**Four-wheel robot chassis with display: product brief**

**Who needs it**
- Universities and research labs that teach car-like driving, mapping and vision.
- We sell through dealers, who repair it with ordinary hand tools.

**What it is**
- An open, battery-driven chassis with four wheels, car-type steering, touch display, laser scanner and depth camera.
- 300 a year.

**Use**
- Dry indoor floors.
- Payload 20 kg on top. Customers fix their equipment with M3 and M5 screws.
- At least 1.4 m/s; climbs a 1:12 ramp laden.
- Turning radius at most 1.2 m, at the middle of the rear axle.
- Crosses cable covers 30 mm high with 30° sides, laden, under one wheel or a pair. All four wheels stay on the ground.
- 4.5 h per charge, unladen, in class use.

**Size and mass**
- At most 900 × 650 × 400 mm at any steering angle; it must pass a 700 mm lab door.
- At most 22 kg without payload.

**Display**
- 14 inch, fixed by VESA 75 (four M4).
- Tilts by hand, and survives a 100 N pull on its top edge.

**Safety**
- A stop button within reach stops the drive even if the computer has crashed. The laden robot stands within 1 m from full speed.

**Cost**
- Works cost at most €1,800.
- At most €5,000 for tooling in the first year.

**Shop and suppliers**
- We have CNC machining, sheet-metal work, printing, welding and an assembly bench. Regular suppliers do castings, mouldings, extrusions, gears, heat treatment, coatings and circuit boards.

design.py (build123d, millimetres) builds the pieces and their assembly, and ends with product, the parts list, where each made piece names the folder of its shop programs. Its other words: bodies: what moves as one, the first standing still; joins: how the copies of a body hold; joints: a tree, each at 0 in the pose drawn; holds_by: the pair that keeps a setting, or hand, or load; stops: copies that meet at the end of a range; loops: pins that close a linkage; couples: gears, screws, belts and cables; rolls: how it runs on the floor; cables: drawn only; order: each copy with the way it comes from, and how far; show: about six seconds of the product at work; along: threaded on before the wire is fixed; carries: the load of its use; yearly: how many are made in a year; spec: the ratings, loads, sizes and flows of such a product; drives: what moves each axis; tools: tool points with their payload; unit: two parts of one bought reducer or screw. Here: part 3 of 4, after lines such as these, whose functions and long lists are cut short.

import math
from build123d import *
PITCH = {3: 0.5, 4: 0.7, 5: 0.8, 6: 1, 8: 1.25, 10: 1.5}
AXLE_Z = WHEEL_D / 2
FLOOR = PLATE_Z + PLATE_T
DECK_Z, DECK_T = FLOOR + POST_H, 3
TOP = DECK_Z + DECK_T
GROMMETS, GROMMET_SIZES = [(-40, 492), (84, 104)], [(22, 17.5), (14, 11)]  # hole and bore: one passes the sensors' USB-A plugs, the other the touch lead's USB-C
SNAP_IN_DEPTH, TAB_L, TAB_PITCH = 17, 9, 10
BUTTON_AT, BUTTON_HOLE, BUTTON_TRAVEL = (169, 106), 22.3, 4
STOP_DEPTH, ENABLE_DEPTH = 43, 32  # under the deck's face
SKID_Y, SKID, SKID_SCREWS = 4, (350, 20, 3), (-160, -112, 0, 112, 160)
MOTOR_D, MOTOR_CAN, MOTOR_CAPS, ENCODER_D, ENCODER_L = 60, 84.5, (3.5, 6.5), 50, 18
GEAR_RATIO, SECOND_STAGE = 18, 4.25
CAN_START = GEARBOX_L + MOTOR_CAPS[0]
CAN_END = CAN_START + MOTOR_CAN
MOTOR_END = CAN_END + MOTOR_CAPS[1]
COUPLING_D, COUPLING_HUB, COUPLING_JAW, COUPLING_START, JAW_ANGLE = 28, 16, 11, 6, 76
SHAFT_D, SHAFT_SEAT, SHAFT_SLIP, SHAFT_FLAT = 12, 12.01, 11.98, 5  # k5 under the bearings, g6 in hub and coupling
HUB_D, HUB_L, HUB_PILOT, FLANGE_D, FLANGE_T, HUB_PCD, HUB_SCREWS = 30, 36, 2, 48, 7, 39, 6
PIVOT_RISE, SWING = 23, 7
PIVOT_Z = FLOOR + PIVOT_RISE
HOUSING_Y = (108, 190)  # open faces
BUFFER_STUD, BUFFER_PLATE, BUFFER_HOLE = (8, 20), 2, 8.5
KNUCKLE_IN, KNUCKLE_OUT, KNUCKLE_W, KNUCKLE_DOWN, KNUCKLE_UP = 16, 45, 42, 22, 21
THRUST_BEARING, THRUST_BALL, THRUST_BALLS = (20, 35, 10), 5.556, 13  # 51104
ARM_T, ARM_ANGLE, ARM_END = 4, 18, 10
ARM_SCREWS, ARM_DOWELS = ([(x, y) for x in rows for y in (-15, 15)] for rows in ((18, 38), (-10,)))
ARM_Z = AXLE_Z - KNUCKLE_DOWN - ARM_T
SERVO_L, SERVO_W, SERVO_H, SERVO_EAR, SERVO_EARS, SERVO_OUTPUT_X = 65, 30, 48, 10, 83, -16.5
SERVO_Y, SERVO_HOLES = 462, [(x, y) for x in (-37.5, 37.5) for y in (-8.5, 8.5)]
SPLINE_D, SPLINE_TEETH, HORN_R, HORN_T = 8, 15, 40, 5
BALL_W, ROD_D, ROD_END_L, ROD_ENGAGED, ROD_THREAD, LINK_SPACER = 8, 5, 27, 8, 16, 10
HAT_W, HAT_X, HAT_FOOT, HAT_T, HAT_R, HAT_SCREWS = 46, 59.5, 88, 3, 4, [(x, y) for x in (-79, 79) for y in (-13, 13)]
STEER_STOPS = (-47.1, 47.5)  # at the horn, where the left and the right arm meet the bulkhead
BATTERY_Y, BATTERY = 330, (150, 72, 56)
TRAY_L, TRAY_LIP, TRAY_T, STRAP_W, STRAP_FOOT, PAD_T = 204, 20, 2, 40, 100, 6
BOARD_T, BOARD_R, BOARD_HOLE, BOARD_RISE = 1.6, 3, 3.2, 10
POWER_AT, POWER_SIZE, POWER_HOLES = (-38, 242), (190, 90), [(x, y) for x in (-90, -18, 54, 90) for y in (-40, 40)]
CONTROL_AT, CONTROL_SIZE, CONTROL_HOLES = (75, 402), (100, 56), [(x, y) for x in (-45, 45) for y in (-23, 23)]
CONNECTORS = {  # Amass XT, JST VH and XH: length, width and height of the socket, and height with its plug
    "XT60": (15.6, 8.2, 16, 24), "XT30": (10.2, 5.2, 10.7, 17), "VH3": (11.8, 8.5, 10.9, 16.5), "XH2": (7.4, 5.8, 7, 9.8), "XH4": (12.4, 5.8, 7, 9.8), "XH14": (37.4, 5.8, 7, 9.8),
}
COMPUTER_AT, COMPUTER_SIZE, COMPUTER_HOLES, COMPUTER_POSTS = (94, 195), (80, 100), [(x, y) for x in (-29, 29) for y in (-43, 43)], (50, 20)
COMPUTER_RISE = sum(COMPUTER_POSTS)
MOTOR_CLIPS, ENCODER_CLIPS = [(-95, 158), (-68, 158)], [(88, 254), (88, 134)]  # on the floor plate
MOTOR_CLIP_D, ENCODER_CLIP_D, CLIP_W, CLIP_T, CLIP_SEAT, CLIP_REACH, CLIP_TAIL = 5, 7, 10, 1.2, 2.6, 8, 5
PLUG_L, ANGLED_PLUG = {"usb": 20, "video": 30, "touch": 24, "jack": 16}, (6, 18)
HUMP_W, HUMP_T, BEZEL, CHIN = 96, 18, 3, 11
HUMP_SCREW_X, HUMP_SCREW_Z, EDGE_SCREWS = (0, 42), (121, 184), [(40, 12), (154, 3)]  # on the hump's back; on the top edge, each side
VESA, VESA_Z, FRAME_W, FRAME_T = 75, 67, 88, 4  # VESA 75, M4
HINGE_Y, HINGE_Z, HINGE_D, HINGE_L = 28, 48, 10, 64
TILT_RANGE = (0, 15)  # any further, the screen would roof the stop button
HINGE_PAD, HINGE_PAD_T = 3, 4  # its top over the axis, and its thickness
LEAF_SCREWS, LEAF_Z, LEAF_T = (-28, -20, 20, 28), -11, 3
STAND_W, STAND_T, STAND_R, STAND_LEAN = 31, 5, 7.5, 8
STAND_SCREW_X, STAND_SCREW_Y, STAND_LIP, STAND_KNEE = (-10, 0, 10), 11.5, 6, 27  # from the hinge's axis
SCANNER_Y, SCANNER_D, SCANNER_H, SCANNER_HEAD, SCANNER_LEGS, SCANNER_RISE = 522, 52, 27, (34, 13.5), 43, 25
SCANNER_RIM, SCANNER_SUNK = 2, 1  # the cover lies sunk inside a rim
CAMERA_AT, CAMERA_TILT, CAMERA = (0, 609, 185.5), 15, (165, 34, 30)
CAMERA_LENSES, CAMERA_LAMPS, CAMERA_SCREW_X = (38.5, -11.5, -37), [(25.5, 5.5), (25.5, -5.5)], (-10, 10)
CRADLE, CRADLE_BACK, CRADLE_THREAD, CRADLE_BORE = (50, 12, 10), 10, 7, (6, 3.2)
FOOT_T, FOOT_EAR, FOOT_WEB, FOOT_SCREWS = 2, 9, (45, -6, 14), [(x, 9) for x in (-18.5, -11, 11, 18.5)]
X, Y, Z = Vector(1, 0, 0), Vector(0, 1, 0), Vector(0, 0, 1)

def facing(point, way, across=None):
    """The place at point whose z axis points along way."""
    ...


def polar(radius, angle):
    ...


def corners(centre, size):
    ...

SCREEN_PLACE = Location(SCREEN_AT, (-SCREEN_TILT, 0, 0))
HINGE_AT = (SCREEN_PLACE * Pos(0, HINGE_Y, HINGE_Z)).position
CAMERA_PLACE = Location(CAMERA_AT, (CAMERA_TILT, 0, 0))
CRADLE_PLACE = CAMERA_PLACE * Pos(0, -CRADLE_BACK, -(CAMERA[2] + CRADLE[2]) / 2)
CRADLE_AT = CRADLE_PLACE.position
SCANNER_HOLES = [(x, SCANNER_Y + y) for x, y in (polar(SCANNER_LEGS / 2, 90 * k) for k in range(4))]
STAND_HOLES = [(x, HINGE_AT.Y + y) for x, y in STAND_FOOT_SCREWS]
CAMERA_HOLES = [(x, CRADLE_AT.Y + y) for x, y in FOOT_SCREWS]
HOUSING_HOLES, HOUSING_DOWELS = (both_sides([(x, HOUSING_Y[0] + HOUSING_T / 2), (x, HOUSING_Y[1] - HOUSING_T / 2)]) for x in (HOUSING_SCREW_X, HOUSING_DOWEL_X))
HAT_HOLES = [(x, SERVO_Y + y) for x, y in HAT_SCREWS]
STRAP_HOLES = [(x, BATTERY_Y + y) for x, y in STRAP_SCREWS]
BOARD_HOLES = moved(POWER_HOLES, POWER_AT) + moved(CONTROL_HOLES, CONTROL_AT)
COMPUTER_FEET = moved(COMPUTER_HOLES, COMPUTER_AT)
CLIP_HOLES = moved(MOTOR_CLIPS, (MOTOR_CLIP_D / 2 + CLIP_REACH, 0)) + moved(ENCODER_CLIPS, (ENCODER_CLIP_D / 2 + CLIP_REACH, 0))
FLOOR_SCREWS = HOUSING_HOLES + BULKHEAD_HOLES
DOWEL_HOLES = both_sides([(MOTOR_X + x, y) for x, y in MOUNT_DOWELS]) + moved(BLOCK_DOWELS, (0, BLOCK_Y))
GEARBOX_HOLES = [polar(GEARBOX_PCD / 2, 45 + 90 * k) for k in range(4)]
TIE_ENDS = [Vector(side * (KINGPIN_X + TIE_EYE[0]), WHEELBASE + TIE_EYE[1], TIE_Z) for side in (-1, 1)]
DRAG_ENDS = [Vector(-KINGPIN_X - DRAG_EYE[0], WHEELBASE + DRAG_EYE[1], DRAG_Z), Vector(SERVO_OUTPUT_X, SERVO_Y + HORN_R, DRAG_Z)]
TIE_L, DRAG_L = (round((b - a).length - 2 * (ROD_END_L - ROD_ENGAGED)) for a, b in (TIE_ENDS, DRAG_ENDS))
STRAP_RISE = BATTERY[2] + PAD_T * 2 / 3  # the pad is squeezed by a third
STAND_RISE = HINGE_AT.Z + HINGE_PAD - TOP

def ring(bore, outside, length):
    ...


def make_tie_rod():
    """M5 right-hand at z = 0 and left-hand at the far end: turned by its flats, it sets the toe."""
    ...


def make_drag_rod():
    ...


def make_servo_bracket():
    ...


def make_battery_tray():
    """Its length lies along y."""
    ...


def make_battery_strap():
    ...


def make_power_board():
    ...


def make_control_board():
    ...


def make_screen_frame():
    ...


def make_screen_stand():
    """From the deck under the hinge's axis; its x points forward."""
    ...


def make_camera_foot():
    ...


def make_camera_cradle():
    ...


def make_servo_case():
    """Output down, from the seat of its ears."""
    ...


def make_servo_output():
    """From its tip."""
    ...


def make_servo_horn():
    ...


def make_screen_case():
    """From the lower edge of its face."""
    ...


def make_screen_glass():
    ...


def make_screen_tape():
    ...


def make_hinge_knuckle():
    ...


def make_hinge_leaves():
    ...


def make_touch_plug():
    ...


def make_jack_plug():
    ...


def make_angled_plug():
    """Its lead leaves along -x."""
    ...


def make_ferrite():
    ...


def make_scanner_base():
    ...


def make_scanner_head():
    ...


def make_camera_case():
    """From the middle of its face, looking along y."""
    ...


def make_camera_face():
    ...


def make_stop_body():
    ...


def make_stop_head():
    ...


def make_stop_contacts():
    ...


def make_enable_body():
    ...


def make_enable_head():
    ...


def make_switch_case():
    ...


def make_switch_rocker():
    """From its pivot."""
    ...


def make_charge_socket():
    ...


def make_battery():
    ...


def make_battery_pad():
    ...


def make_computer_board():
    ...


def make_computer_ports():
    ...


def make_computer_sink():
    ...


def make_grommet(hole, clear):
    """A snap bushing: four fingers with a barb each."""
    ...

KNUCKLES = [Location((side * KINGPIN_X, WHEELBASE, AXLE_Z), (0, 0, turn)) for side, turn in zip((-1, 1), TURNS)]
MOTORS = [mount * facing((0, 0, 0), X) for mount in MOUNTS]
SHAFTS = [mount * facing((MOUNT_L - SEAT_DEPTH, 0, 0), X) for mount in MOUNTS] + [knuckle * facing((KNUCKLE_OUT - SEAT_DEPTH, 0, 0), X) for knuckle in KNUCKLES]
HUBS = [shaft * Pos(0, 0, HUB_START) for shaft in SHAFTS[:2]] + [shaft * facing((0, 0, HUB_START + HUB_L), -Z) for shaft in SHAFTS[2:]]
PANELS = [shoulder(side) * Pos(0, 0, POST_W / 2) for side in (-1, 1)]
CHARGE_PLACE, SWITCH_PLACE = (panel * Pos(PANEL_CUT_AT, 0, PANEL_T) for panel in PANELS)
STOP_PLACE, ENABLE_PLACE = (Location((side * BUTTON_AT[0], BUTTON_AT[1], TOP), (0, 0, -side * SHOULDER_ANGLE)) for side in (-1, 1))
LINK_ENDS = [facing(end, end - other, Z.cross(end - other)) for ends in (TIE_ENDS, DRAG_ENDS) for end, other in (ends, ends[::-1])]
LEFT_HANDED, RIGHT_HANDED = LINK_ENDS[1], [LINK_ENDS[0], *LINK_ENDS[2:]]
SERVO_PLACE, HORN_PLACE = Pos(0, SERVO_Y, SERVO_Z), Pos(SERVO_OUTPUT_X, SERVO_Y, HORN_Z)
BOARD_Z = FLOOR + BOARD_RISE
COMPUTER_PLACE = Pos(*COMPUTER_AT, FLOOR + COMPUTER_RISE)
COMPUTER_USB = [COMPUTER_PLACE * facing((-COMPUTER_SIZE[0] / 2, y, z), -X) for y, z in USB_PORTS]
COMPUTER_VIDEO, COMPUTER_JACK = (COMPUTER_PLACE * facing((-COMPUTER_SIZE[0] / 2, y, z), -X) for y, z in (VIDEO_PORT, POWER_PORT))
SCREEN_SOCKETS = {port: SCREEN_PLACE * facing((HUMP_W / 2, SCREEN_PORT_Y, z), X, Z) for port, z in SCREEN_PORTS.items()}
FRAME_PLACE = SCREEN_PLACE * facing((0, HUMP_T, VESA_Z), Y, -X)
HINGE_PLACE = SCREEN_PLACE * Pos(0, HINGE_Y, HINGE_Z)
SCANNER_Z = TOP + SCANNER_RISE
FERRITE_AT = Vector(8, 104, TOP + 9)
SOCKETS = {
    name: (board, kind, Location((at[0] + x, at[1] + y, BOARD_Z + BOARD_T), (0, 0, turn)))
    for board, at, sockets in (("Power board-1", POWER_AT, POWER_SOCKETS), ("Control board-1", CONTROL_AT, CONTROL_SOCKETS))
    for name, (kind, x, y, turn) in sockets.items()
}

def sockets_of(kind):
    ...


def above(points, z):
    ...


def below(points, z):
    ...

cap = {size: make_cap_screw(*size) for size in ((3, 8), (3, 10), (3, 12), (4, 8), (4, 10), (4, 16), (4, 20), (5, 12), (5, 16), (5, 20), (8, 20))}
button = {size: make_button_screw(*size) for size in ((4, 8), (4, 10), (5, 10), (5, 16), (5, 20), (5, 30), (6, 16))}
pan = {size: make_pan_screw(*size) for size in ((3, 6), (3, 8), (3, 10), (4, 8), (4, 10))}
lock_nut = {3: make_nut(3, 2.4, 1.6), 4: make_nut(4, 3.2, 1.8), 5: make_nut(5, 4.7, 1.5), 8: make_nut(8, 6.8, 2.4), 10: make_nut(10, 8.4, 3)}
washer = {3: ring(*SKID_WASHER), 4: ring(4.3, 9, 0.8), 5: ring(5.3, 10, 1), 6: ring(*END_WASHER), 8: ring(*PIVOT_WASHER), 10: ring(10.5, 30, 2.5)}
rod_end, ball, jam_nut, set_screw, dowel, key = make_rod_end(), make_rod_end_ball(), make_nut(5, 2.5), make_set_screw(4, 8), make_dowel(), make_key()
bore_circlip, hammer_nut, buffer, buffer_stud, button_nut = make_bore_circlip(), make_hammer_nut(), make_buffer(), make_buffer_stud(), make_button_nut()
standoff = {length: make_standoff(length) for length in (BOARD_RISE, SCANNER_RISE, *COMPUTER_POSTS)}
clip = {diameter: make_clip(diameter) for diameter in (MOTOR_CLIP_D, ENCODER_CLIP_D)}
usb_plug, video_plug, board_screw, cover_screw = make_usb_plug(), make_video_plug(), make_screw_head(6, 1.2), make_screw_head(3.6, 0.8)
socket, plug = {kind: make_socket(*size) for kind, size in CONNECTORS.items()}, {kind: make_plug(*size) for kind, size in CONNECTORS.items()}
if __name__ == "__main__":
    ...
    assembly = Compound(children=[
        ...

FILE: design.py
        *[place * facing((x, y, ARM_Z - AXLE_Z), -Z) * button[4, 10] for place in KNUCKLES for x, y in ARM_SCREWS],  # Arm screw
        *[place * Pos(x, y, ARM_Z - AXLE_Z) * dowel for place in KNUCKLES for x, y in ARM_DOWELS],  # Arm dowel

        *[facing((a + b) / 2, b - a) * Pos(0, 0, -TIE_L / 2) * make_tie_rod() for a, b in [TIE_ENDS]],  # Tie rod
        *[facing((a + b) / 2, b - a, Z) * Pos(0, 0, -DRAG_L / 2) * make_drag_rod() for a, b in [DRAG_ENDS]],  # Drag rod
        *[place * rod_end for place in RIGHT_HANDED],  # Rod end
        *[place * ball for place in RIGHT_HANDED],  # Rod end ball
        *[place * facing((0, 0, -ROD_END_L), -Z) * jam_nut for place in RIGHT_HANDED],  # Jam nut
        LEFT_HANDED * rod_end,  # Left-hand rod end-1
        LEFT_HANDED * ball,  # Left-hand rod end ball-1
        LEFT_HANDED * facing((0, 0, -ROD_END_L), -Z) * jam_nut,  # Left-hand jam nut-1
        *[Pos(end + Z * BALL_W / 2) * washer[5] for end in TIE_ENDS],  # Tie washer
        *[facing(end - Z * BALL_W / 2, -Z) * button[5, 20] for end in TIE_ENDS],  # Tie bolt
        *[Pos(end.X, end.Y, ARM_Z + ARM_T) * lock_nut[5] for end in TIE_ENDS],  # Tie nut
        Pos(DRAG_ENDS[0] + Z * BALL_W / 2) * button[5, 30],  # Drag bolt-1
        Pos(DRAG_ENDS[0].X, DRAG_ENDS[0].Y, ARM_Z + ARM_T) * ring(5.3, 10, LINK_SPACER),  # Drag spacer-1
        facing((DRAG_ENDS[0].X, DRAG_ENDS[0].Y, ARM_Z), -Z) * lock_nut[5],  # Drag nut-1
        Pos(DRAG_ENDS[1] - Z * (BALL_W / 2 + 1)) * washer[5],  # Horn washer-1
        Pos(DRAG_ENDS[1] + Z * BALL_W / 2) * button[5, 16],  # Horn bolt-1
        Pos(0, SERVO_Y, FLOOR) * make_servo_bracket(),  # Servo bracket-1
        *[place * cap[4, 8] for place in above(HAT_HOLES, FLOOR + HAT_T)],  # Servo bracket screw
        SERVO_PLACE * make_servo_case(),  # Servo case-1
        HORN_PLACE * Pos(0, 0, 2) * make_servo_output(),  # Servo output-1
        HORN_PLACE * make_servo_horn(),  # Servo horn-1
        HORN_PLACE * Rot(180, 0, 0) * cap[3, 8],  # Horn screw-1
        *[SERVO_PLACE * place * cap[4, 16] for place in below(SERVO_HOLES, -HAT_T)],  # Servo screw
        *[SERVO_PLACE * place * lock_nut[4] for place in above(SERVO_HOLES, 4)],  # Servo nut

        Location((0, BATTERY_Y, FLOOR), (0, 0, 90)) * make_battery_tray(),  # Battery tray-1
        Pos(0, BATTERY_Y, FLOOR + TRAY_T) * make_battery(),  # Battery-1
        Pos(0, BATTERY_Y, FLOOR + TRAY_T + STRAP_RISE) * make_battery_pad(),  # Battery pad-1
        Pos(0, BATTERY_Y, FLOOR + TRAY_T) * make_battery_strap(),  # Battery strap-1
        *[place * cap[4, 10] for place in above(STRAP_HOLES, FLOOR + 2 * TRAY_T)],  # Strap screw
        *[place * standoff[BOARD_RISE] for place in above(BOARD_HOLES, FLOOR)],  # Board standoff
        Pos(*POWER_AT, BOARD_Z) * make_power_board(),  # Power board-1
        Pos(*CONTROL_AT, BOARD_Z) * make_control_board(),  # Control board-1
        *[place * pan[3, 6] for place in above(BOARD_HOLES, BOARD_Z + BOARD_T)],  # Board screw
        *[place * standoff[COMPUTER_POSTS[0]] for place in above(COMPUTER_FEET, FLOOR)],  # Computer standoff
        *[place * standoff[COMPUTER_POSTS[1]] for place in above(COMPUTER_FEET, FLOOR + COMPUTER_POSTS[0])],  # Upper standoff
        *[place * clip[MOTOR_CLIP_D] for place in above(MOTOR_CLIPS, FLOOR)],  # Motor lead clip
        *[place * clip[ENCODER_CLIP_D] for place in above(ENCODER_CLIPS, FLOOR)],  # Encoder lead clip
        *[place * washer[4] for place in above(CLIP_HOLES, FLOOR + CLIP_SEAT)],  # Clip washer
        *[place * pan[4, 8] for place in above(CLIP_HOLES, FLOOR + CLIP_SEAT + 0.8)],  # Clip screw
        COMPUTER_PLACE * make_computer_board(),  # Computer board-1
        COMPUTER_PLACE * make_computer_ports(),  # Computer ports-1
        COMPUTER_PLACE * make_computer_sink(),  # Computer heat sink-1
        *[place * pan[3, 6] for place in above(COMPUTER_FEET, FLOOR + COMPUTER_RISE + BOARD_T)],  # Computer screw
        *[place * usb_plug for place in COMPUTER_USB],  # USB plug
        *[place * video_plug for place in (COMPUTER_VIDEO, SCREEN_SOCKETS["video"])],  # Video plug
        COMPUTER_JACK * make_jack_plug(),  # Jack plug-1
        SCREEN_SOCKETS["power"] * make_angled_plug(),  # Angled plug-1
        *[place * socket["XT60"] for place in sockets_of("XT60").values()],  # XT60 socket
        *[place * plug["XT60"] for place in sockets_of("XT60").values()],  # XT60 plug
        *[place * socket["XT30"] for place in sockets_of("XT30").values()],  # XT30 socket
        *[place * plug["XT30"] for place in sockets_of("XT30").values()],  # XT30 plug
        *[place * socket["VH3"] for place in sockets_of("VH3").values()],  # VH3 socket
        *[place * plug["VH3"] for place in sockets_of("VH3").values()],  # VH3 plug
        *[place * socket["XH2"] for place in sockets_of("XH2").values()],  # XH2 socket
        *[place * plug["XH2"] for place in sockets_of("XH2").values()],  # XH2 plug
        *[place * socket["XH4"] for place in sockets_of("XH4").values()],  # XH4 socket
        *[place * plug["XH4"] for place in sockets_of("XH4").values()],  # XH4 plug
        *[place * socket["XH14"] for place in sockets_of("XH14").values()],  # XH14 socket
        *[place * plug["XH14"] for place in sockets_of("XH14").values()],  # XH14 plug
        SCREEN_SOCKETS["touch"] * make_touch_plug(),  # Touch plug-1
        facing(FERRITE_AT, X) * make_ferrite(),  # Ferrite-1
        CHARGE_PLACE * make_charge_socket(),  # Charge socket-1
        SWITCH_PLACE * make_switch_case(),  # Main switch-1
        SWITCH_PLACE * Location((0, 0, 1.1), (8, 0, 0)) * make_switch_rocker(),  # Main switch rocker-1
        STOP_PLACE * make_stop_body(),  # Stop button-1
        STOP_PLACE * make_stop_head(),  # Stop button head-1
        STOP_PLACE * make_stop_contacts(),  # Stop button contacts-1
        ENABLE_PLACE * make_enable_body(),  # Enable button-1
        ENABLE_PLACE * make_enable_head(),  # Enable button head-1
        *[place * Pos(0, 0, -DECK_T) * button_nut for place in (STOP_PLACE, ENABLE_PLACE)],  # Button nut

        Location((0, HINGE_AT.Y, TOP), (0, 0, 90)) * make_screen_stand(),  # Screen stand-1
        *[place * button[4, 8] for place in below(STAND_HOLES, DECK_Z)],  # Stand screw
        Pos(HINGE_AT) * make_hinge_knuckle(),  # Hinge knuckle-1
        *[Pos(x, HINGE_AT.Y + STAND_SCREW_Y, TOP + STAND_RISE + STAND_T) * cap[3, 8] for x in STAND_SCREW_X],  # Hinge knuckle screw
        HINGE_PLACE * make_hinge_leaves(),  # Hinge leaves-1
        *[SCREEN_PLACE * facing((x, HUMP_T + FRAME_T + LEAF_T, HINGE_Z + LEAF_Z), Y) * pan[3, 6] for x in LEAF_SCREWS],  # Hinge leaf screw

        FRAME_PLACE * make_screen_frame(),  # Screen frame-1
        *[FRAME_PLACE * place * pan[4, 10] for place in above(corners((0, 0), (VESA, VESA)), FRAME_T)],  # Screen screw
        SCREEN_PLACE * make_screen_case(),  # Screen-1
        *[SCREEN_PLACE * facing((x, HUMP_T, HUMP_SCREW_Z[1]), Y) * board_screw for x in HUMP_SCREW_X],  # Screen board screw
        SCREEN_PLACE * make_screen_tape(),  # Screen tape-1
        SCREEN_PLACE * make_screen_glass(),  # Screen glass-1

        *[place * standoff[SCANNER_RISE] for place in below(SCANNER_HOLES, SCANNER_Z)],  # Scanner leg
        *[place * pan[3, 8] for place in below(SCANNER_HOLES, DECK_Z)],  # Scanner screw
        Pos(0, SCANNER_Y, SCANNER_Z) * make_scanner_base(),  # Scanner-1
        Pos(0, SCANNER_Y, SCANNER_Z + SCANNER_H) * make_scanner_head(),  # Scanner head-1
        *[Pos(x, SCANNER_Y + y, SCANNER_Z + SCANNER_H - SCANNER_SUNK) * cover_screw for x, y in (polar(SCANNER_LEGS / 2, 45 + 90 * k) for k in range(4))],  # Scanner cover screw
        Pos(*GROMMETS[0], TOP) * make_grommet(*GROMMET_SIZES[0]),  # Grommet-1
        Pos(*GROMMETS[1], TOP) * make_grommet(*GROMMET_SIZES[1]),  # Touch grommet-1
        Pos(0, CRADLE_AT.Y, TOP) * make_camera_foot(),  # Camera foot-1
        *[place * pan[3, 10] for place in above(CAMERA_HOLES, TOP + FOOT_T)],  # Camera foot screw
        *[place * lock_nut[3] for place in below(CAMERA_HOLES, DECK_Z)],  # Camera foot nut
        CRADLE_PLACE * make_camera_cradle(),  # Camera cradle-1
        *[facing(CRADLE_AT + side * X * (CRADLE[0] / 2 + FOOT_T), side * X) * washer[4] for side in (-1, 1)],  # Camera pivot washer
        *[facing(CRADLE_AT + side * X * (CRADLE[0] / 2 + FOOT_T + 0.8), side * X) * cap[4, 8] for side in (-1, 1)],  # Camera pivot screw
        *[CRADLE_PLACE * facing((x, 0, CRADLE_BORE[1] - CRADLE[2] / 2), -Z) * cap[3, 12] for x in CAMERA_SCREW_X],  # Camera screw
        CAMERA_PLACE * make_camera_case(),  # Camera-1
        CAMERA_PLACE * make_camera_face(),  # Camera face-1
    ])


# ---------------------------------------------------------------- product


def made(folder, material, finish):
    return {"folder": folder, "material": material, "finish": finish}


def bought(name, material, finish, grams, *threads, **more):
    return {"bought": name, "material": material, "finish": finish, "grams": grams, **({"threads": list(threads)} if threads else {}), **more}


def thread(size, start, end, male=False, pitch=None):
    return {"male": male, "d": size, "pitch": pitch or PITCH[size], "from": start, "to": end}


def left_hand(*sizes):
    return {**thread(*sizes), "hand": "left"}


def grommet_piece(hole, clear, grams):
    return bought(f"nylon snap bushing, cable grommet for a {hole} mm hole in a {DECK_T} mm panel, bore {clear}", "PA66", "black plastic", grams)


def standoff_piece(length, material, finish, grams):
    return bought(f"male-female hexagon standoff M3 x {length} + 6, 5.5 across flats, {material}", material, finish, grams, thread(3, [0, 0, 0], [0, 0, -6], True), thread(3, [0, 0, length], [0, 0, length - 6]))


def copies(name, count, first=1):
    return [f"{name}-{first + k}" for k in range(count)]


def of(k, *names):
    """The copies at the k-th side or wheel; a name may come with the number that each has."""
    return [copy for name in names for name, count in [name if isinstance(name, tuple) else (name, 1)] for copy in copies(name, count, k * count + 1)]


def put(names, way, travel):
    return {"put": [names] if isinstance(names, str) else names, "from": list(way), "travel": travel}


def group(name, first, *steps):
    return {"group": name, "steps": [{"put": [first] if isinstance(first, str) else first}, *steps]}


def axis_of(place):
    return Plane(place).z_dir


def hinge(name, on, moves, at, axis, **more):
    return {"name": name, "type": "hinge", "on": on, "moves": moves, "at": list(at), "axis": list(axis), **more}


SIDES = (("left", -X), ("right", X))
WHEEL_NAMES = ("left wheel", "right wheel", "left front wheel", "right front wheel")
MOTOR_CASE = ("Gearbox", "Motor front cap", "Motor can", "Motor rear cap", "Encoder cover", "Encoder board", "Encoder plug")
WHEEL_PARTS = ("Tyre", "Rim", "Hub", "Hub spacer", "Clamp screw", "End washer", "End screw", ("Wheel screw", HUB_SCREWS), ("Wheel bearing inner", 2))
LINK_PARTS = [of(0, "Jam nut", "Rod end", "Rod end ball"), of(0, "Left-hand jam nut", "Left-hand rod end", "Left-hand rod end ball"), *[of(k, "Jam nut", "Rod end", "Rod end ball") for k in (1, 2)]]  # at each of LINK_ENDS
MONITOR_PARTS, SCANNER_PARTS = of(0, "Screen", "Screen tape", "Screen glass", ("Screen board screw", 2)), of(0, "Scanner", "Scanner head", ("Scanner cover screw", 4))
SCREEN_BACK, CAMERA_DOWN = axis_of(FRAME_PLACE), -axis_of(CAMERA_PLACE)


def bearing(name, number):
    return [f"{name} bearing outer-{number}", f"{name} bearing inner-{number}"]


def shaft_steps(k, shaft, *spacers):
    """The k-th wheel's shaft takes its two bearings, and what lies between them."""
    out = SIDES[k % 2][1]
    return group(f"{WHEEL_NAMES[k]} shaft", shaft, put(bearing("Wheel", 2 * k + 1), out, 72), *[put(spacer, out, 65) for spacer in spacers], put(bearing("Wheel", 2 * k + 2), out, 65))


def drive_steps(k):
    side, out = SIDES[k]
    return [
        group(f"{side} gearmotor", of(k, *MOTOR_CASE, "Gearbox output", "Gearbox first stage", "Motor rotor"), put(of(k, ("Coupling hub", 2), "Coupling spider"), out, 25), put(f"Set screw-{2 * k + 1}", Z, 12)),
        shaft_steps(k, f"Rear shaft-{k + 1}"),
        group(
            f"{side} drive", f"Motor mount-{k + 1}", put(f"@{side} gearmotor", -out, 55),
            *[{"put": [screw], "path": [list(out * 18), list((motor_hole.position - MOTORS[k].position).Y * Y * 2)]} for screw, motor_hole in zip(of(k, ("Gearbox screw", 4)), (MOTORS[k] * Pos(*hole) for hole in GEARBOX_HOLES))],
            put(f"@{side} wheel shaft", out, 45), put(f"Wheel circlip-{k + 1}", out, 50), put(f"Set screw-{2 * k + 2}", Z.cross(out), 25),
            put(f"Hub spacer-{k + 1}", out, 50), put(f"Key-{k + 1}", Z.cross(out), 8),
        ),
    ]


def knuckle_steps(k):
    side, out = SIDES[k]
    return [
        shaft_steps(k + 2, f"Stub shaft-{k + 1}", f"Bearing spacer-{k + 1}"),
        group(f"{side} arm", f"Steering arm-{k + 1}", put(of(k, ("Arm dowel", 2)), Z, 12)),
        group(
            f"{side} knuckle", f"Knuckle-{k + 1}", put(bearing("Kingpin", 2 * k + 1), -Z, 50), put(f"Kingpin sleeve-{k + 1}", -Z, 45), put(f"Kingpin spacer-{k + 1}", -Z, 45), put(bearing("Kingpin", 2 * k + 2), -Z, 12),
            put(f"@{side} arm", -Z, 15), put(of(k, ("Arm screw", 4)), -Z, 15),
            put(f"@{side} front wheel shaft", out, 35), put(f"Wheel circlip-{k + 3}", out, 50), put(f"Hub spacer-{k + 3}", out, 50),
            put(of(k, "Thrust housing washer", "Thrust balls", "Thrust shaft washer"), Z, 10),
        ),
    ]


def link_steps(name, rod, k, *more):
    ends = [(LINK_PARTS[k + end], axis_of(LINK_ENDS[k + end])) for end in (0, 1)]
    return group(name, rod, *[put(parts[0], way, 15) for parts, way in ends], *[put(parts[1:], way, 12) for parts, way in ends], *more)


def panel_steps(k, unit):
    out = axis_of(PANELS[k])
    return [put(of(k, ("Hammer nut", 2))[1 - k], Z, 100), put(of(k, ("Hammer nut", 2))[k], Z, 100), put(f"Side panel-{k + 1}", out, 20), put(of(k, ("Panel screw", 2)), out, 12), put(unit, out, 32)]


def wheel_steps(k):
    """The bare hub is drawn home and clamped before the wheel covers it."""
    out = SIDES[k % 2][1]
    return [
        put(f"Hub-{k + 1}", out, 45), put(f"End washer-{k + 1}", out, 20), put(f"End screw-{k + 1}", out, 30), put(f"Clamp screw-{k + 1}", Plane(HUBS[k]).y_dir, 25),
        put(of(k, "Tyre", "Rim"), out, 55), put(of(k, ("Wheel screw", HUB_SCREWS)), out, 42),
    ]


def lead(diameter, colour, *corners_):
    """A cable that runs from corner to corner and rounds each. A corner is a point of the frame, or (body, point); between two bodies the cable hangs free."""
    bodies, points = zip(*[corner if isinstance(corner, tuple) and len(corner) == 2 else ("frame", corner) for corner in corners_])
    legs = [Vector(b) - Vector(a) for a, b in zip(points, points[1:])]
    turns = [False, *[before.get_angle(after) > 1 for before, after in zip(legs, legs[1:])], False]
    room = [leg.length * (0.48 if turns[k] and turns[k + 1] else 0.9) for k, leg in enumerate(legs)]
    through = [(bodies[0], Vector(points[0]), legs[0])]
    for k in range(1, len(legs)):
        bend = min(room[k - 1], room[k], 30)
        rounded = [(bodies[k], Vector(points[k]) + legs[leg].normalized() * side * bend, legs[leg]) for leg, side in ((k - 1, -1), (k, 1)) if bodies[k + side] == bodies[k]]
        through += rounded if turns[k] else [(bodies[k], Vector(points[k]), legs[k])]
    through.append((bodies[-1], Vector(points[-1]), legs[-1]))
    return {"d": diameter, "finish": f"{colour} rubber", "through": [[body, list(point), list(way.normalized())] for body, point, way in through]}


def twin(diameter, colours, socket_name, *corners_, spread=None):
    """Two wires side by side from a board's plug; spread parts them to the terminals at their far end."""
    bodies, points = zip(*[corner if isinstance(corner, tuple) and len(corner) == 2 else ("frame", corner) for corner in corners_])
    points, aside = [Vector(point) for point in points], Plane(SOCKETS[socket_name][2]).x_dir * 0.52 * diameter
    offsets = [aside]
    for before, at, after in zip(points, points[1:], points[2:]):
        way_in, way_out = (at - before).normalized(), (after - at).normalized()
        offsets.append(aside - way_in * aside.dot(way_in + way_out) / way_in.dot(way_in + way_out))
        aside = offsets[-1] - way_out * offsets[-1].dot(way_out)
    offsets.append(spread * math.copysign(1, spread.dot(aside)) if spread else aside)
    return [lead(diameter, colour, *[(body, point + offset * side) for body, point, offset in zip(bodies, points, offsets)]) for side, colour in zip((1, -1), colours)]


def leaves(place, start, straight, body="frame"):
    """Where a lead leaves along a place's z, and its first corner."""
    return [(body, (place * Pos(0, 0, z)).position) for z in (start, start + straight)]


def enters(*leaving):
    return leaves(*leaving)[::-1]


def plugged(name, z):
    """From the top of a board's plug up to the height z."""
    _, kind, place = SOCKETS[name]
    return leaves(place, CONNECTORS[kind][3], z - place.position.Z - CONNECTORS[kind][3])


def on_screen(x, y, z):
    return "screen", (SCREEN_PLACE * Pos(x, y, z)).position


def down_through(grommet_at, aside, top, bottom):
    return [(grommet_at[0] + aside, grommet_at[1], z) for z in (top, TOP + 2, DECK_Z - 4, bottom)]


def clipped(clips, diameter, aside=0):
    """Down to the floor plate, and rearward through its clips."""
    x, z = clips[0][0] + aside, FLOOR + CLIP_T + diameter / 2
    return [(x, y, z) for y in (clips[0][1] + CLIP_RUN, clips[0][1] + CLIP_W / 2, clips[-1][1] - CLIP_W / 2, clips[-1][1] - CLIP_RUN)]


def motor_lead(k, *climb):
    run = clipped([MOTOR_CLIPS[k]], MOTOR_CLIP_D)
    name, side = f"{SIDES[k][0]} motor", SIDES[k][1].X
    return twin(2.4, ("red", "red"), name, *plugged(name, 100), (*run[0][:2], 100), *run, *climb, ("rear axle", (side * 23, 55, LOOP_Z)), *enters(MOTOR_LEADS[k], MOTOR_D / 2, 20, "rear axle"))


def encoder_lead(k, *climb):
    name, side = f"{SIDES[k][0]} encoder", SIDES[k][1].X
    run = clipped(ENCODER_CLIPS, ENCODER_CLIP_D, side * ENCODER_CLIP_D / 4)
    return lead(ENCODER_CLIP_D / 2, "white", *plugged(name, 88), (run[0][0], run[0][1] + 12, 88), *run, *climb, *enters(ENCODER_LEADS[k], ENCODER_D / 2 + 4, 19, "rear axle"))


RED_BLACK, CLIP_RUN, LOOP_Z = ("red", "black"), 20, 138
MOTOR_LEADS = [motor * facing((0, 0, -CAN_END - MOTOR_CAPS[1] / 2), polar(1, 110), Z) for motor in MOTORS]
ENCODER_LEADS = [motor * facing((0, 0, -MOTOR_END - 7), Y) for motor in MOTORS]
TABS = [place * facing((0, 0, -SNAP_IN_DEPTH), -Z) for place in (CHARGE_PLACE, SWITCH_PLACE)]
BUTTON_FEET = [place * Rot(180, 0, 0) for place in (STOP_PLACE, ENABLE_PLACE)]

# Rails: the battery's 22.2 V (30 A) passes the 25 A fuse and the main switch; the charge socket joins between these two, through a 5 A fuse.
#   7.4 V, 5 A for the servo; 5 V, 5 A for computer, control board and sensors; 12 V for the gate drivers and, fused at 1.5 A, the screen.
# Left and right motor (5.5 A, 11 A at peak): a bridge of four 35 A MOSFETs, a shunt, a 12 A fuse and a 16 A changeover relay each on the power board, XT30, 1.5 mm2 red pair.
#   The controller holds the measured current to 11 A, and after 2 s to 5.5 A. Driving, the motors brake through the bridges into the battery.
# Stop: the relays' coil current runs through a 0.5 A fuse, the stop button and the enable button in series. Stopped or switched off, each motor lies on a 1 ohm resistor:
#   the laden robot stands within 0.6 m from full speed, and creeps down a 1:12 ramp at 0.1 m/s. The servo's rail goes off a second later. A latch keeps all off until the controller is told to arm it.
# Encoders (5 V): timers 2 and 4 of the control board, XH4, white lead. Servo: timer 1, through the power board, VH3.
# Stop and enable button: XH2, black pairs. Bridge inputs, servo pulse, latch, and the sensing of rail, stop loop and currents: XH14 between the boards.
# Computer (5 V, 2.7 A with scanner and camera): XT30 to a barrel plug. Scanner, camera, touch panel and control board: USB of the computer. Screen: HDMI and 12 V.
CABLES = [
    *twin(3.2, RED_BLACK, "battery", *plugged("battery", 99), (SOCKETS["battery"][2].position.X, BATTERY_Y - BATTERY[1] / 2, 99)),
    *twin(3.2, ("red", "red"), "switch", *plugged("switch", 104), (94, 195, 104), (100, 100, 102), *enters(TABS[1], TAB_L, 30), spread=Z * TAB_PITCH / 2),
    *twin(2, RED_BLACK, "charge", *plugged("charge", 112), (-60, 160, 110), (-105, 100, 102), *enters(TABS[0], TAB_L, 28), spread=Z * TAB_PITCH / 2),
    *twin(1.6, ("black", "black"), "stop", *plugged("stop", 102), (-55, 155, 102), (-125, 125, 88), *enters(BUTTON_FEET[0], STOP_DEPTH, 23), spread=Plane(STOP_PLACE).x_dir * 8),
    *twin(1.6, ("black", "black"), "enable", *plugged("enable", 103), (44, 150, 104), (70, 128, 111), *enters(BUTTON_FEET[1], ENABLE_DEPTH, 11), spread=X * 4),
    *motor_lead(0, (-62, 95, 78)),
    *motor_lead(1, (-42, 100, 106)),
    encoder_lead(0, (45, 88, 88), ("rear axle", (-13, 45, LOOP_Z - 10))),
    encoder_lead(1, (62, 82, 86), ("rear axle", (13, 45, LOOP_Z - 8))),
    lead(5, "grey", *plugged("signal out", 122), *plugged("signal in", 122)[::-1]),
    lead(3.5, "black", *plugged("servo", 122), (-105, 400, 122), (-70, SERVO_Y, 122), (-SERVO_L / 2, SERVO_Y, 122)),
    *twin(2, RED_BLACK, "computer", *plugged("computer", 126), *enters(COMPUTER_JACK, PLUG_L["jack"], 28)),
    lead(3.5, "white", *plugged("usb", 116), (20, 290, 116.5), (-12, 225, 119), *enters(COMPUTER_USB[2], PLUG_L["usb"], 46)),
    lead(3.5, "black", *leaves(CAMERA_PLACE * facing((-42, -CAMERA[1], 0), -Y), 0, 30), *down_through(GROMMETS[0], -1.9, 178, 135), (-30, 300, 140), *enters(COMPUTER_USB[1], PLUG_L["usb"], 32)),
    lead(3.5, "black", *leaves(Pos(0, SCANNER_Y, SCANNER_Z + 6) * facing((0, 0, 0), Vector(GROMMETS[0][0] + 1.9, GROMMETS[0][1] - SCANNER_Y)), SCANNER_D / 2, 0)[:1], *down_through(GROMMETS[0], 1.9, SCANNER_Z + 6, 134), (-22, 300, 131), (-2, 234, 131), *enters(COMPUTER_USB[3], PLUG_L["usb"], 26)),
    lead(3.5, "white", *leaves(SCREEN_SOCKETS["touch"], PLUG_L["touch"], 32, "screen"), (92, 72, 190), *down_through(GROMMETS[1], 0, 176, 135), (22, 140, 137), *enters(COMPUTER_USB[0], PLUG_L["usb"], 26)),
    lead(
        4.5, "black", *leaves(SCREEN_SOCKETS["video"], PLUG_L["video"], 45, "screen"), on_screen(142, 16, 100), (122, 80, 190), (100, 118, 160), *[FERRITE_AT + X * x for x in (50, 15, -15, -36)],
        (-40, 160, 166), (-38, 212, 162), (-34, 205, 120), *enters(COMPUTER_VIDEO, PLUG_L["video"], 42),
    ),
    lead(
        3, "black", *plugged("screen", 145), (-60, 170, 145), (35, 80, 146), (96, -20, 143), (86, -66, 146), (56, -52, TOP + 3), (56, 8, TOP + 1.6), (92, 40, TOP + 1.6), (120, 42, 190),
        on_screen(120, 14, 72), *enters(SCREEN_SOCKETS["power"] * facing((0, 0, ANGLED_PLUG[0]), -X), ANGLED_PLUG[1], 22, "screen"),
    ),
]

ALUMINIUM, SHEET, ANODISED = "aluminium 6061-T6", "aluminium 5052-H32", "anodised aluminium"
STEEL, STAINLESS, SHAFT_STEEL = "structural steel S355", "stainless steel 304", "alloy steel 42CrMo4"
GEARMOTOR = "planetary gear motor 60 mm, brushed, 24 V 100 W, 18:1, 175 rpm, 4.4 N m, 500-line GMR encoder"
WHEEL, COUPLING = "robot wheel 180 x 45, solid rubber tyre on a nylon rim, 40 kg", "jaw coupling 28 x 43, clamp hubs with set screws, bores 12 and 12, 9 N m"
SERVO, ROD_END = "digital servo 60 kg cm, 65 x 30 x 48, metal gears, 7.4 V 5 A, 5.9 N m", "female rod end M5, right-hand, bore 5, 5.3 kN"
LEFT_ROD_END = "female rod end M5, left-hand, bore 5, 5.3 kN"
THRUST, BUFFER = "thrust ball bearing 51104, 20 x 35 x 10", "rubber foot with stud 30 x 15, M8 x 20, 40 kg"
MONITOR, FRICTION_HINGE = "touch screen 14 inch, HDMI, 12 V 8 W, VESA 75", "torque hinge 64 wide, 1.5 N m, for M3"
SCANNER, DEPTH_CAMERA, COMPUTER = "laser scanner 360 degrees with its own brushless motor, 10 Hz, USB 5 V 1 W", "depth camera 165 x 30, USB 5 V 2.5 W", "single-board computer 100 x 80, 5 V 10 W, with heat sink"
STOP_BUTTON, ENABLE_BUTTON = "LAY37 emergency stop mushroom switch, 22 mm hole, skirted 40 mm head, NC contacts, 10 A", "latching mushroom push button 22 mm, metal body, 38 mm head, 1 NC, 3 A"
MAIN_SWITCH = "KCD4 snap-in rocker switch, on-off, 30 A"
CONNECTOR_NAMES = {
    "XT60": ("XT60 60 A", "yellow plastic", 3.5), "XT30": ("XT30 30 A", "yellow plastic", 1), "VH3": ("JST VH 3-way 10 A", "white plastic", 0.8),
    "XH2": ("JST XH 2-way 3 A", "white plastic", 0.2), "XH4": ("JST XH 4-way 3 A", "white plastic", 0.4), "XH14": ("JST XH 14-way 3 A", "white plastic", 1.3),
}
SOCKET_COPIES, PLUG_COPIES = ({name: f"{kind} {part}-{k + 1}" for kind in CONNECTORS for k, name in enumerate(sockets_of(kind))} for part in ("socket", "plug"))
STANDARD = {
    "ISO7380 M5x16": ("Floor screw", "Block screw", "Gearbox screw", "Horn bolt"), "ISO7380 M5x10": ("Stop bracket screw",), "ISO7380 M5x20": ("Tie bolt",), "ISO7380 M5x30": ("Drag bolt",),
    "ISO7380 M6x16": ("End screw", "Kingpin screw"), "ISO7380 M4x10": ("Arm screw",), "ISO7380 M4x8": ("Stand screw",),
    "ISO4762 M8x20": ("Pendulum screw",), "ISO4762 M5x12": ("Deck screw",), "ISO4762 M5x16": ("Post screw", "Beam screw"), "ISO4762 M5x20": ("Mount screw",), "ISO4762 M4x20": ("Wheel screw", "Cross plate screw"),
    "ISO4762 M4x16": ("Servo screw",), "ISO4762 M4x10": ("Strap screw",), "ISO4762 M4x8": ("Panel screw", "Servo bracket screw", "Camera pivot screw"),
    "ISO4762 M3x12": ("Clamp screw", "Camera screw"), "ISO4762 M3x10": ("Skid screw",), "ISO4762 M3x8": ("Horn screw", "Hinge knuckle screw"),
    "ISO7045 M4x10": ("Screen screw",), "ISO7045 M4x8": ("Angle face screw", "Angle foot screw", "Clip screw"), "ISO7045 M3x10": ("Camera foot screw",), "ISO7045 M3x8": ("Scanner screw",),
    "ISO7045 M3x6": ("Board screw", "Computer screw", "Hinge leaf screw"), "ISO4026 M4x8": ("Set screw",), "ISO2338 4x12": ("Dowel", "Housing dowel", "Arm dowel"),
    "ISO7040 M10": ("Kingpin nut",), "ISO7040 M5": ("Tie nut", "Drag nut"), "ISO7040 M8": ("Buffer nut",), "ISO10511 M4": ("Servo nut",), "ISO10511 M3": ("Camera foot nut",), "ISO4035 M5": ("Jam nut",),
    "ISO7089 M5": ("Deck washer", "Post washer", "Tie washer", "Horn washer"), "ISO7089 M4": ("Clip washer", "Camera pivot washer"),
    "BEARING 6001": ("Wheel bearing outer", "Wheel bearing inner"), "BEARING 6901": ("Kingpin bearing outer", "Kingpin bearing inner"), "BEARING 6003": ("Pendulum bearing outer", "Pendulum bearing inner"),
}
LOCKED = (  # these turn, or carry the axles and the steering
    "Wheel screw", "End screw", "Clamp screw", "Set screw", "Gearbox screw", "Mount screw", "Skid screw", "Block screw", "Pendulum screw", "Stop bracket screw",
    "Floor screw", "Post screw", "Beam screw", "Kingpin screw", "Arm screw", "Horn screw", "Horn bolt", "Servo bracket screw", "Stand screw",
)

product = {
    "name": "Four-wheel Ackermann robot chassis with display",
    "yearly": 300,
    "pieces": {
        "Deck": made("deck", ALUMINIUM, ANODISED),
        "Floor plate": made("floor_plate", ALUMINIUM, ANODISED),
        "Post": made("post", "aluminium 6063-T6", ANODISED),
        "Side panel": made("side_panel", SHEET, ANODISED),
        "Axle plate": made("axle_plate", ALUMINIUM, ANODISED),
        "Skid strip": made("skid_strip", STAINLESS, "stainless steel"),
        "Motor mount": made("motor_mount", ALUMINIUM, ANODISED),
        "Rear shaft": made("rear_shaft", SHAFT_STEEL, "blackened steel"),
        "Stub shaft": made("stub_shaft", SHAFT_STEEL, "blackened steel"),
        "Hub spacer": made("hub_spacer", "stainless steel 303", "stainless steel"),
        "Hub": made("hub", ALUMINIUM, ANODISED),
        "Pendulum block": made("pendulum_block", ALUMINIUM, ANODISED),
        "Pendulum housing": made("pendulum_housing", ALUMINIUM, ANODISED),
        "Pendulum shaft": made("pendulum_shaft", SHAFT_STEEL, "blackened steel"),
        "Stop bracket": made("stop_bracket", STEEL, "zinc steel"),
        "Front beam": made("front_beam", ALUMINIUM, ANODISED),
        "Bulkhead": made("bulkhead", ALUMINIUM, ANODISED),
        "Cross plate": made("cross_plate", ALUMINIUM, ANODISED),
        "Angle bracket": made("angle_bracket", STAINLESS, "stainless steel"),
        "Knuckle": made("knuckle", ALUMINIUM, ANODISED),
        "Steering arm": made("steering_arm", ALUMINIUM, ANODISED),
        "Kingpin": made("kingpin", SHAFT_STEEL, "blackened steel"),
        "Kingpin sleeve": made("kingpin_sleeve", ALUMINIUM, "aluminium"),
        "Kingpin spacer": made("kingpin_spacer", "stainless steel 303", "stainless steel"),
        "Kingpin cap": made("kingpin_cap", SHAFT_STEEL, "blackened steel"),
        "Tie rod": made("tie_rod", STAINLESS, "stainless steel"),
        "Drag rod": made("drag_rod", STAINLESS, "stainless steel"),
        "Servo bracket": made("servo_bracket", SHEET, ANODISED),
        "Battery tray": made("battery_tray", SHEET, ANODISED),
        "Battery strap": made("battery_strap", SHEET, ANODISED),
        "Power board": made("power_board", "FR4", "green"),
        "Control board": made("control_board", "FR4", "green"),
        "Screen frame": made("screen_frame", STAINLESS, "stainless steel"),
        "Screen stand": made("screen_stand", STEEL, "zinc steel"),
        "Camera foot": made("camera_foot", SHEET, "black anodised aluminium"),
        "Camera cradle": made("camera_cradle", ALUMINIUM, "black anodised aluminium"),
        "Bearing spacer": made("hub_spacer", "stainless steel 303", "stainless steel"),
        **{name: {"bought": standard + " with locking patch" * (name in LOCKED), "finish": "ground steel" if "bearing" in name else "stainless steel"} for standard, names in STANDARD.items() for name in names},
        **{f"{kind} {part}": bought(f"{name} {part}", "PA66 and brass", finish, grams) for kind, (name, finish, grams) in CONNECTOR_NAMES.items() for part in ("socket", "plug")},
        "Tyre": bought(WHEEL, "rubber NR", "#56575a rubber", 270),
        "Rim": bought(WHEEL, "PA6-GF30", "black plastic", 260),
        "Gearbox": bought(GEARMOTOR, "steel", "polished steel", 450, *[thread(5, [x, y, 0], [x, y, -10]) for x, y in GEARBOX_HOLES]),
        "Gearbox output": bought(GEARMOTOR, "case-hardened steel", "steel", 140),
        "Gearbox first stage": bought(GEARMOTOR, "case-hardened steel", "steel", 120),
        "Motor rotor": bought(GEARMOTOR, "electrical steel and copper", "copper", 520),
        "Motor front cap": bought(GEARMOTOR, "aluminium", "polished aluminium", 35),
        "Motor can": bought(GEARMOTOR, "steel and ferrite magnets", "#24262c paint", 500),
        "Motor rear cap": bought(GEARMOTOR, "aluminium", "polished aluminium", 65),
        "Encoder cover": bought(GEARMOTOR, "ABS", "black plastic", 10),
        "Encoder board": bought(GEARMOTOR, "FR4", "green plastic", 6),
        "Encoder plug": bought(GEARMOTOR, "PA6", "white plastic", 1),
        "Coupling hub": bought(COUPLING, "aluminium", ANODISED, 27, thread(4, [COUPLING_D / 2, 0, COUPLING_HUB / 2], [SHAFT_D / 2, 0, COUPLING_HUB / 2])),
        "Coupling spider": bought(COUPLING, "TPU", "#a3201c plastic", 3),
        "Servo case": bought(SERVO, "aluminium and PA6", "black plastic", 155),
        "Servo output": bought(SERVO, "steel", "steel", 6, thread(3, [0, 0, 0], [0, 0, 8])),
        "Servo horn": bought("servo horn 40 mm, aluminium, 15-tooth spline, M5", "aluminium", "red anodised aluminium", 10, thread(5, [0, HORN_R, HORN_T], [0, HORN_R, 0])),
        "Rod end": bought(ROD_END, "zinc steel", "zinc steel", 12.2, thread(5, [0, 0, -ROD_END_L], [0, 0, 11 - ROD_END_L])),
        "Rod end ball": bought(ROD_END, "bearing steel", "chrome", 3.8),
        "Left-hand rod end": bought(LEFT_ROD_END, "zinc steel", "zinc steel", 12.2, left_hand(5, [0, 0, -ROD_END_L], [0, 0, 11 - ROD_END_L])),
        "Left-hand rod end ball": bought(LEFT_ROD_END, "bearing steel", "chrome", 3.8),
        "Left-hand jam nut": bought("thin hexagon nut M5, left-hand, DIN 439", STAINLESS, "stainless steel", 0.7, left_hand(5, [0, 0, 0], [0, 0, 2.5])),
        "Drag spacer": bought("aluminium round spacer M5 x 10, plain, outside 10", "aluminium", "aluminium", 1.5),
        "Thrust housing washer": bought(THRUST, "bearing steel 100Cr6", "ground steel", 14.4),
        "Thrust balls": bought(THRUST, "bearing steel 100Cr6", "bright steel", 9.8),
        "Thrust shaft washer": bought(THRUST, "bearing steel 100Cr6", "ground steel", 14.8),
        "Key": bought("parallel key DIN6885 A 4 x 4 x 16, steel C45", "steel C45", "bright steel", 1.9),
        "Wheel circlip": bought("bore circlip DIN 472 28 x 1.2, groove 29.4 x 1.3", "spring steel", "blackened spring steel", 1.8, flexible=True),
        "Pendulum circlip": bought("shaft circlip DIN 471 17 x 1, groove 16.2 x 1.1", "spring steel", "blackened spring steel", 0.8, flexible=True),
        "Pendulum shim": bought("shim ring 17 x 24 x 1, steel, DIN 988", "steel", "bright steel", 1.8),
        "Skid washer": bought("heavy washer DIN 7349 M3, 3.2 x 9 x 1, zinc steel", "steel C45", "zinc steel", 0.4),
        "End washer": bought("heavy washer DIN 7349 M6, 6.4 x 17 x 3, zinc steel", "steel C45", "zinc steel", 4.6),
        "Pendulum washer": bought("heavy washer DIN 7349 M8, 8.4 x 21 x 4, zinc steel", "steel C45", "zinc steel", 9.1),
        "Kingpin washer": bought("large or penny washer ISO7093 M10, 30 x 2.5, zinc steel", "mild steel", "zinc steel", 12),
        "Hammer nut": bought("T-slot nut M4, drop-in, for 20-series profile", "mild steel", "zinc steel", 1.2, thread(4, [0, 0, 1.3], [0, 0, -3.1])),
        "Buffer": bought(BUFFER, "rubber", "black rubber", 9.4),
        "Buffer stud": bought(BUFFER, "zinc steel", "zinc steel", 16.3, thread(BUFFER_STUD[0], [0, 0, 0], [0, 0, BUFFER_STUD[1]], True)),
        "Board standoff": standoff_piece(BOARD_RISE, "brass", "brass", 2.2),
        "Computer standoff": standoff_piece(COMPUTER_POSTS[0], "brass", "brass", 11.1),
        "Upper standoff": standoff_piece(COMPUTER_POSTS[1], "brass", "brass", 4.4),
        "Scanner leg": standoff_piece(SCANNER_RISE, "aluminium", "black anodised aluminium", 1.8),
        "Motor lead clip": bought(f"nylon P-clip {MOTOR_CLIP_D} mm, 10 wide, M4, black", "PA6", "black plastic", 0.6, flexible=True),
        "Encoder lead clip": bought(f"nylon P-clip {ENCODER_CLIP_D} mm, 10 wide, M4, black", "PA6", "black plastic", 0.7, flexible=True),
        "Grommet": grommet_piece(*GROMMET_SIZES[0], 1.3),
        "Touch grommet": grommet_piece(*GROMMET_SIZES[1], 0.6),
        "Battery": bought("lithium battery pack 22.2 V 6 Ah, 30 A, with protection circuit and thermistor", "cells in PVC sleeve", "#2b3f9e plastic", 1050),
        "Battery pad": bought("self-adhesive foam tape 40 x 6, 130 long", "foam", "black foam", 4),
        "Computer board": bought(COMPUTER, "FR4", "green plastic", 45),
        "Computer ports": bought(COMPUTER, "tinned steel", "steel", 25),
        "Computer heat sink": bought(COMPUTER, "aluminium", "black anodised aluminium", 75),
        "USB plug": bought("USB-A plug, moulded on its lead", "PVC", "white plastic", 6),
        "Touch plug": bought("USB-C plug, moulded on its lead", "PVC", "white plastic", 3),
        "Video plug": bought("HDMI plug, moulded on its lead", "PVC", "black plastic", 10),
        "Jack plug": bought("DC barrel plug 5.5 x 2.5, moulded on its lead", "PVC", "black plastic", 4),
        "Angled plug": bought("right-angle DC barrel plug 5.5 x 2.5, moulded on its lead", "PVC", "black plastic", 4),
        "Ferrite": bought("clip-on ferrite for a 5 mm cable", "ferrite in PA6", "black plastic", 22),
        "Charge socket": bought("snap-in DC charging socket 5.5 x 2.5, cut-out 28.5 x 22, 30 V 5 A", "PA66", "black plastic", 12),
        "Main switch": bought(MAIN_SWITCH, "PA66", "black plastic", 10.9),
        "Main switch rocker": bought(MAIN_SWITCH, "PA66", "black plastic", 3.6),
        "Stop button": bought(STOP_BUTTON, "PA6", "black plastic", 14, thread(22, [0, 0, -13], [0, 0, -0.5], True, 1.5)),
        "Stop button head": bought(STOP_BUTTON, "PA6", "#e03a2c plastic", 14),
        "Stop button contacts": bought(STOP_BUTTON, "PA6", "grey plastic", 28),
        "Enable button": bought(ENABLE_BUTTON, "stainless steel", "chrome", 40, thread(22, [0, 0, -13], [0, 0, -0.5], True, 1.5)),
        "Enable button head": bought(ENABLE_BUTTON, "aluminium", "#e0301c paint", 18),
        "Button nut": bought("fixing ring M22 x 1.5 for panel buttons", "PA6", "grey plastic", 4, thread(22, [0, 0, -6], [0, 0, 0], False, 1.5)),
        "Screen": bought(MONITOR, "aluminium", "#24262b paint", 620, *[thread(4, [x, HUMP_T, z], [x, HUMP_T - 8, z]) for x, z in corners((0, VESA_Z), (VESA, VESA))]),
        "Screen board screw": bought(MONITOR, "zinc steel", "zinc steel", 0.2),
        "Screen tape": bought(MONITOR, "foam", "black foam", 2),
        "Screen glass": bought(MONITOR, "glass", "#151a22 gloss paint", 230),
        "Hinge knuckle": bought(FRICTION_HINGE, "stainless steel", "stainless steel", 22, *[thread(3, [x, STAND_SCREW_Y, HINGE_PAD], [x, STAND_SCREW_Y, HINGE_PAD - HINGE_PAD_T]) for x in STAND_SCREW_X]),
        "Hinge leaves": bought(FRICTION_HINGE, "steel", "blackened steel", 38),
        "Scanner": bought(SCANNER, "PC-ABS", "black plastic", 45, *[thread(3, [x, y - SCANNER_Y, 0], [x, y - SCANNER_Y, 8]) for x, y in SCANNER_HOLES]),
        "Scanner cover screw": bought(SCANNER, "zinc steel", "zinc steel", 0.05),
        "Scanner head": bought(SCANNER, "PC", "black plastic", 15),
        "Camera": bought(DEPTH_CAMERA, "PC-ABS", "black plastic", 230, *[thread(3, [x, -CRADLE_BACK, -CAMERA[2] / 2], [x, -CRADLE_BACK, 7 - CAMERA[2] / 2]) for x in CAMERA_SCREW_X]),
        "Camera face": bought(DEPTH_CAMERA, "acrylic", "#202326 gloss paint", 10),
    },
    "bodies": {
        "frame": ["Floor plate-1"],
        "rear axle": [
            "Axle plate-1", "Skid strip-1", "Pendulum block-1", "Pendulum shaft-1", "Pendulum washer-1", "Pendulum screw-1", "Pendulum shim-1", "Pendulum circlip-1",
            *of(0, ("Pendulum bearing inner", 2), ("Block screw", 4), ("Skid washer", len(SKID_SCREWS)), ("Skid screw", len(SKID_SCREWS)), ("Dowel", len(DOWEL_HOLES)), ("Mount screw", 8)),
            *[copy for k in (0, 1) for copy in of(k, "Motor mount", *MOTOR_CASE, ("Gearbox screw", 4), ("Wheel bearing outer", 2), "Wheel circlip")],
        ],
        **{WHEEL_NAMES[k]: of(k, *WHEEL_PARTS, "Rear shaft", "Key", "Gearbox output", ("Coupling hub", 2), "Coupling spider", ("Set screw", 2)) for k in (0, 1)},
        **{f"{side} first stage": of(k, "Gearbox first stage") for k, (side, _) in enumerate(SIDES)},
        **{f"{side} rotor": of(k, "Motor rotor") for k, (side, _) in enumerate(SIDES)},
        **{f"{side} thrust balls": of(k, "Thrust balls") for k, (side, _) in enumerate(SIDES)},
        **{
            f"{side} knuckle": of(k, "Knuckle", "Steering arm", ("Arm screw", 4), ("Arm dowel", 2), ("Kingpin bearing outer", 2), "Kingpin sleeve", "Thrust housing washer", "Tie washer", "Tie bolt", "Tie nut")
            + of(k + 2, ("Wheel bearing outer", 2), "Wheel circlip") + [LINK_PARTS[k][2]] + [LINK_PARTS[2][2], "Drag bolt-1", "Drag spacer-1", "Drag nut-1"] * (side == "left")
            for k, (side, _) in enumerate(SIDES)
        },
        **{WHEEL_NAMES[k + 2]: of(k + 2, *WHEEL_PARTS) + of(k, "Stub shaft", "Bearing spacer") for k in (0, 1)},
        "horn": ["Servo output-1", "Servo horn-1", "Horn screw-1", "Horn washer-1", "Horn bolt-1", LINK_PARTS[3][2]],
        "tie rod": ["Tie rod-1", *LINK_PARTS[0][:2], *LINK_PARTS[1][:2]],
        "drag link": ["Drag rod-1", *LINK_PARTS[2][:2], *LINK_PARTS[3][:2]],
        "screen": [*MONITOR_PARTS, *of(0, "Screen frame", "Hinge leaves", ("Hinge leaf screw", 4), ("Screen screw", 4), "Touch plug", "Angled plug"), "Video plug-2"],
        "scanner head": ["Scanner head-1"],
        "stop head": ["Stop button head-1"],
        "enable head": ["Enable button head-1"],
        "rocker": ["Main switch rocker-1"],
    },
    "joins": [
        *[[dowel, "Axle plate-1", "press"] for dowel in copies("Dowel", len(DOWEL_HOLES))],
        *[[dowel, "Floor plate-1", "press"] for dowel in copies("Housing dowel", len(HOUSING_DOWELS))],
        *[[dowel, f"Steering arm-{k + 1}", "press"] for k in (0, 1) for dowel in of(k, ("Arm dowel", 2))],
        *[[ring_, shaft, "press"] for k, shaft in enumerate(copies("Rear shaft", 2) + copies("Stub shaft", 2)) for ring_ in of(k, ("Wheel bearing inner", 2))],
        *[[*of(k, "Pendulum bearing outer", "Pendulum housing"), "press"] for k in (0, 1)],
        *[[clip, seat, "snap"] for clip, seat in zip([*copies("Wheel circlip", 4), "Pendulum circlip-1"], [*copies("Motor mount", 2), *copies("Knuckle", 2), "Pendulum shaft-1"])],
        *[[SOCKET_COPIES[name], board, "solder"] for name, (board, *_) in SOCKETS.items()],
        ["Computer ports-1", "Computer board-1", "solder"],
        ["Computer heat sink-1", "Computer board-1", "glue"],
        *[[f"Hub-{k + 1}", shaft, "clamp"] for k, shaft in enumerate(copies("Rear shaft", 2) + copies("Stub shaft", 2))],
        # Every plug is held by its socket's spring contacts or latch, and pulls out by hand
        *[[PLUG_COPIES[name], SOCKET_COPIES[name], "press"] for name in SOCKETS],
        *[[plug, "Computer ports-1", "press"] for plug in (*copies("USB plug", 4), "Video plug-1", "Jack plug-1")],
        *[[plug, "Screen-1", "press"] for plug in ("Video plug-2", "Angled plug-1", "Touch plug-1")],
        ["Charge socket-1", "Side panel-1", "snap"], ["Main switch-1", "Side panel-2", "snap"], *[[grommet, "Deck-1", "snap"] for grommet in of(0, "Grommet", "Touch grommet")], ["Battery pad-1", "Battery strap-1", "glue"],
    ],

    "joints": [
        hinge("pendulum", "frame", "rear axle", (0, HOUSING_Y[0], PIVOT_Z), Y, range=[-SWING, SWING]),  # it swings when a wheel leaves the level
        *[hinge(f"{side} wheel", "rear axle", f"{side} wheel", SHAFTS[k].position, -X) for k, (side, _) in enumerate(SIDES)],
        *[hinge(f"{side} {part}", "rear axle", f"{side} {part}", MOTORS[k].position - out * depth, -X) for k, (side, out) in enumerate(SIDES) for part, depth in (("first stage", 40), ("rotor", CAN_START))],
        hinge("steering", "frame", "horn", HORN_PLACE.position, Z, range=list(STEER_STOPS)),
        hinge("drag link", "horn", "drag link", DRAG_ENDS[1], Z),  # the four rod ends are ball joints, which all swing about z
        *[hinge(f"{side} kingpin", "frame", f"{side} knuckle", KNUCKLES[k].position, Z) for k, (side, _) in enumerate(SIDES)],
        *[hinge(f"{side} thrust balls", f"{side} knuckle", f"{side} thrust balls", KNUCKLES[k].position + Z * (KNUCKLE_UP + THRUST_BEARING[2] / 2), Z) for k, (side, _) in enumerate(SIDES)],
        hinge("tie rod", "left knuckle", "tie rod", TIE_ENDS[0], Z),
        *[hinge(f"{side} front wheel", f"{side} knuckle", f"{side} front wheel", SHAFTS[k + 2].position, -X) for k, (side, _) in enumerate(SIDES)],
        hinge("screen tilt", "frame", "screen", HINGE_AT, -X, range=list(TILT_RANGE), holds_by=["Hinge knuckle-1", "Hinge leaves-1"]),
        hinge("scanner", "frame", "scanner head", (0, SCANNER_Y, SCANNER_Z + SCANNER_H), Z),
        *[{"name": f"{name.lower()} button", "type": "slide", "on": "frame", "moves": f"{name.lower()} head", "at": list(place.position), "axis": [0, 0, -1], "range": [0, BUTTON_TRAVEL], "holds_by": [f"{name} button-1", f"{name} button head-1"]} for name, place in (("Stop", STOP_PLACE), ("Enable", ENABLE_PLACE))],
        hinge("main switch", "frame", "rocker", (SWITCH_PLACE * Pos(0, 0, 1.1)).position, -Plane(SWITCH_PLACE).x_dir, range=[0, 16], holds_by=["Main switch-1", "Main switch rocker-1"]),
    ],
    "stops": [
        *[{"joint": "pendulum", "at": at, "between": ["Axle plate-1", f"Buffer-{k + 1}"]} for k, at in enumerate((SWING, -SWING))],
        *[{"joint": "steering", "at": at, "between": [f"Steering arm-{k + 1}", "Bulkhead-1"]} for k, at in enumerate(STEER_STOPS)],
        *[{"joint": "screen tilt", "at": at, "between": ["Screen frame-1", "Deck-1"]} for at in TILT_RANGE],
    ],
    "loops": [{"between": ["drag link", "left knuckle"], "at": list(DRAG_ENDS[0]), "axis": list(Z)}, {"between": ["tie rod", "right knuckle"], "at": list(TIE_ENDS[1]), "axis": list(Z)}],
    "couples": [
        *[{"follows": f"{side} first stage", "drive": f"{side} wheel", "ratio": SECOND_STAGE, "between": of(k, "Gearbox first stage", "Gearbox output"), "unit": True} for k, (side, _) in enumerate(SIDES)],
        *[{"follows": f"{side} rotor", "drive": f"{side} first stage", "ratio": GEAR_RATIO / SECOND_STAGE, "between": of(k, "Motor rotor", "Gearbox first stage"), "unit": True} for k, (side, _) in enumerate(SIDES)],
    ],
    "drives": [
        *[{"joint": f"{side} wheel", "by": of(k, "Motor can", "Motor rotor"), "rated": 4.4, "peak": 8.8, "speed": 1050} for k, (side, _) in enumerate(SIDES)],
        {"joint": "steering", "by": ["Servo case-1", "Servo output-1"], "rated": 2, "peak": 5.9, "speed": 400},  # the servo is sold by its stall torque, and holds a third of it without overheating
        {"joint": "scanner", "by": ["Scanner-1", "Scanner head-1"], "rated": 0.002, "peak": 0.004, "speed": 3600},
    ],
    "rolls": {"along": list(Y), "wheels": [[name, f"Tyre-{k + 1}"] for k, name in enumerate(WHEEL_NAMES)]},
    "tools": [{"on": "Deck-1", "at": [0, BATTERY_Y + 20, TOP], "payload_kg": 20}],
    "carries": [{"on": ["Deck-1"], "newtons": 196}],
    "cables": CABLES,
    "order": [
        {"put": ["Floor plate-1"]}, put(copies("Housing dowel", len(HOUSING_DOWELS)), Z, 12),
        *[step for k, way in enumerate((-Y, Y)) for step in (group(f"housing {k + 1}", f"Pendulum housing-{k + 1}", put(bearing("Pendulum", k + 1), way, 15)), put(f"@housing {k + 1}", Z, 20))],
        put("Bulkhead-1", Z, 20), put(copies("Floor screw", len(FLOOR_SCREWS)), -Z, 20),
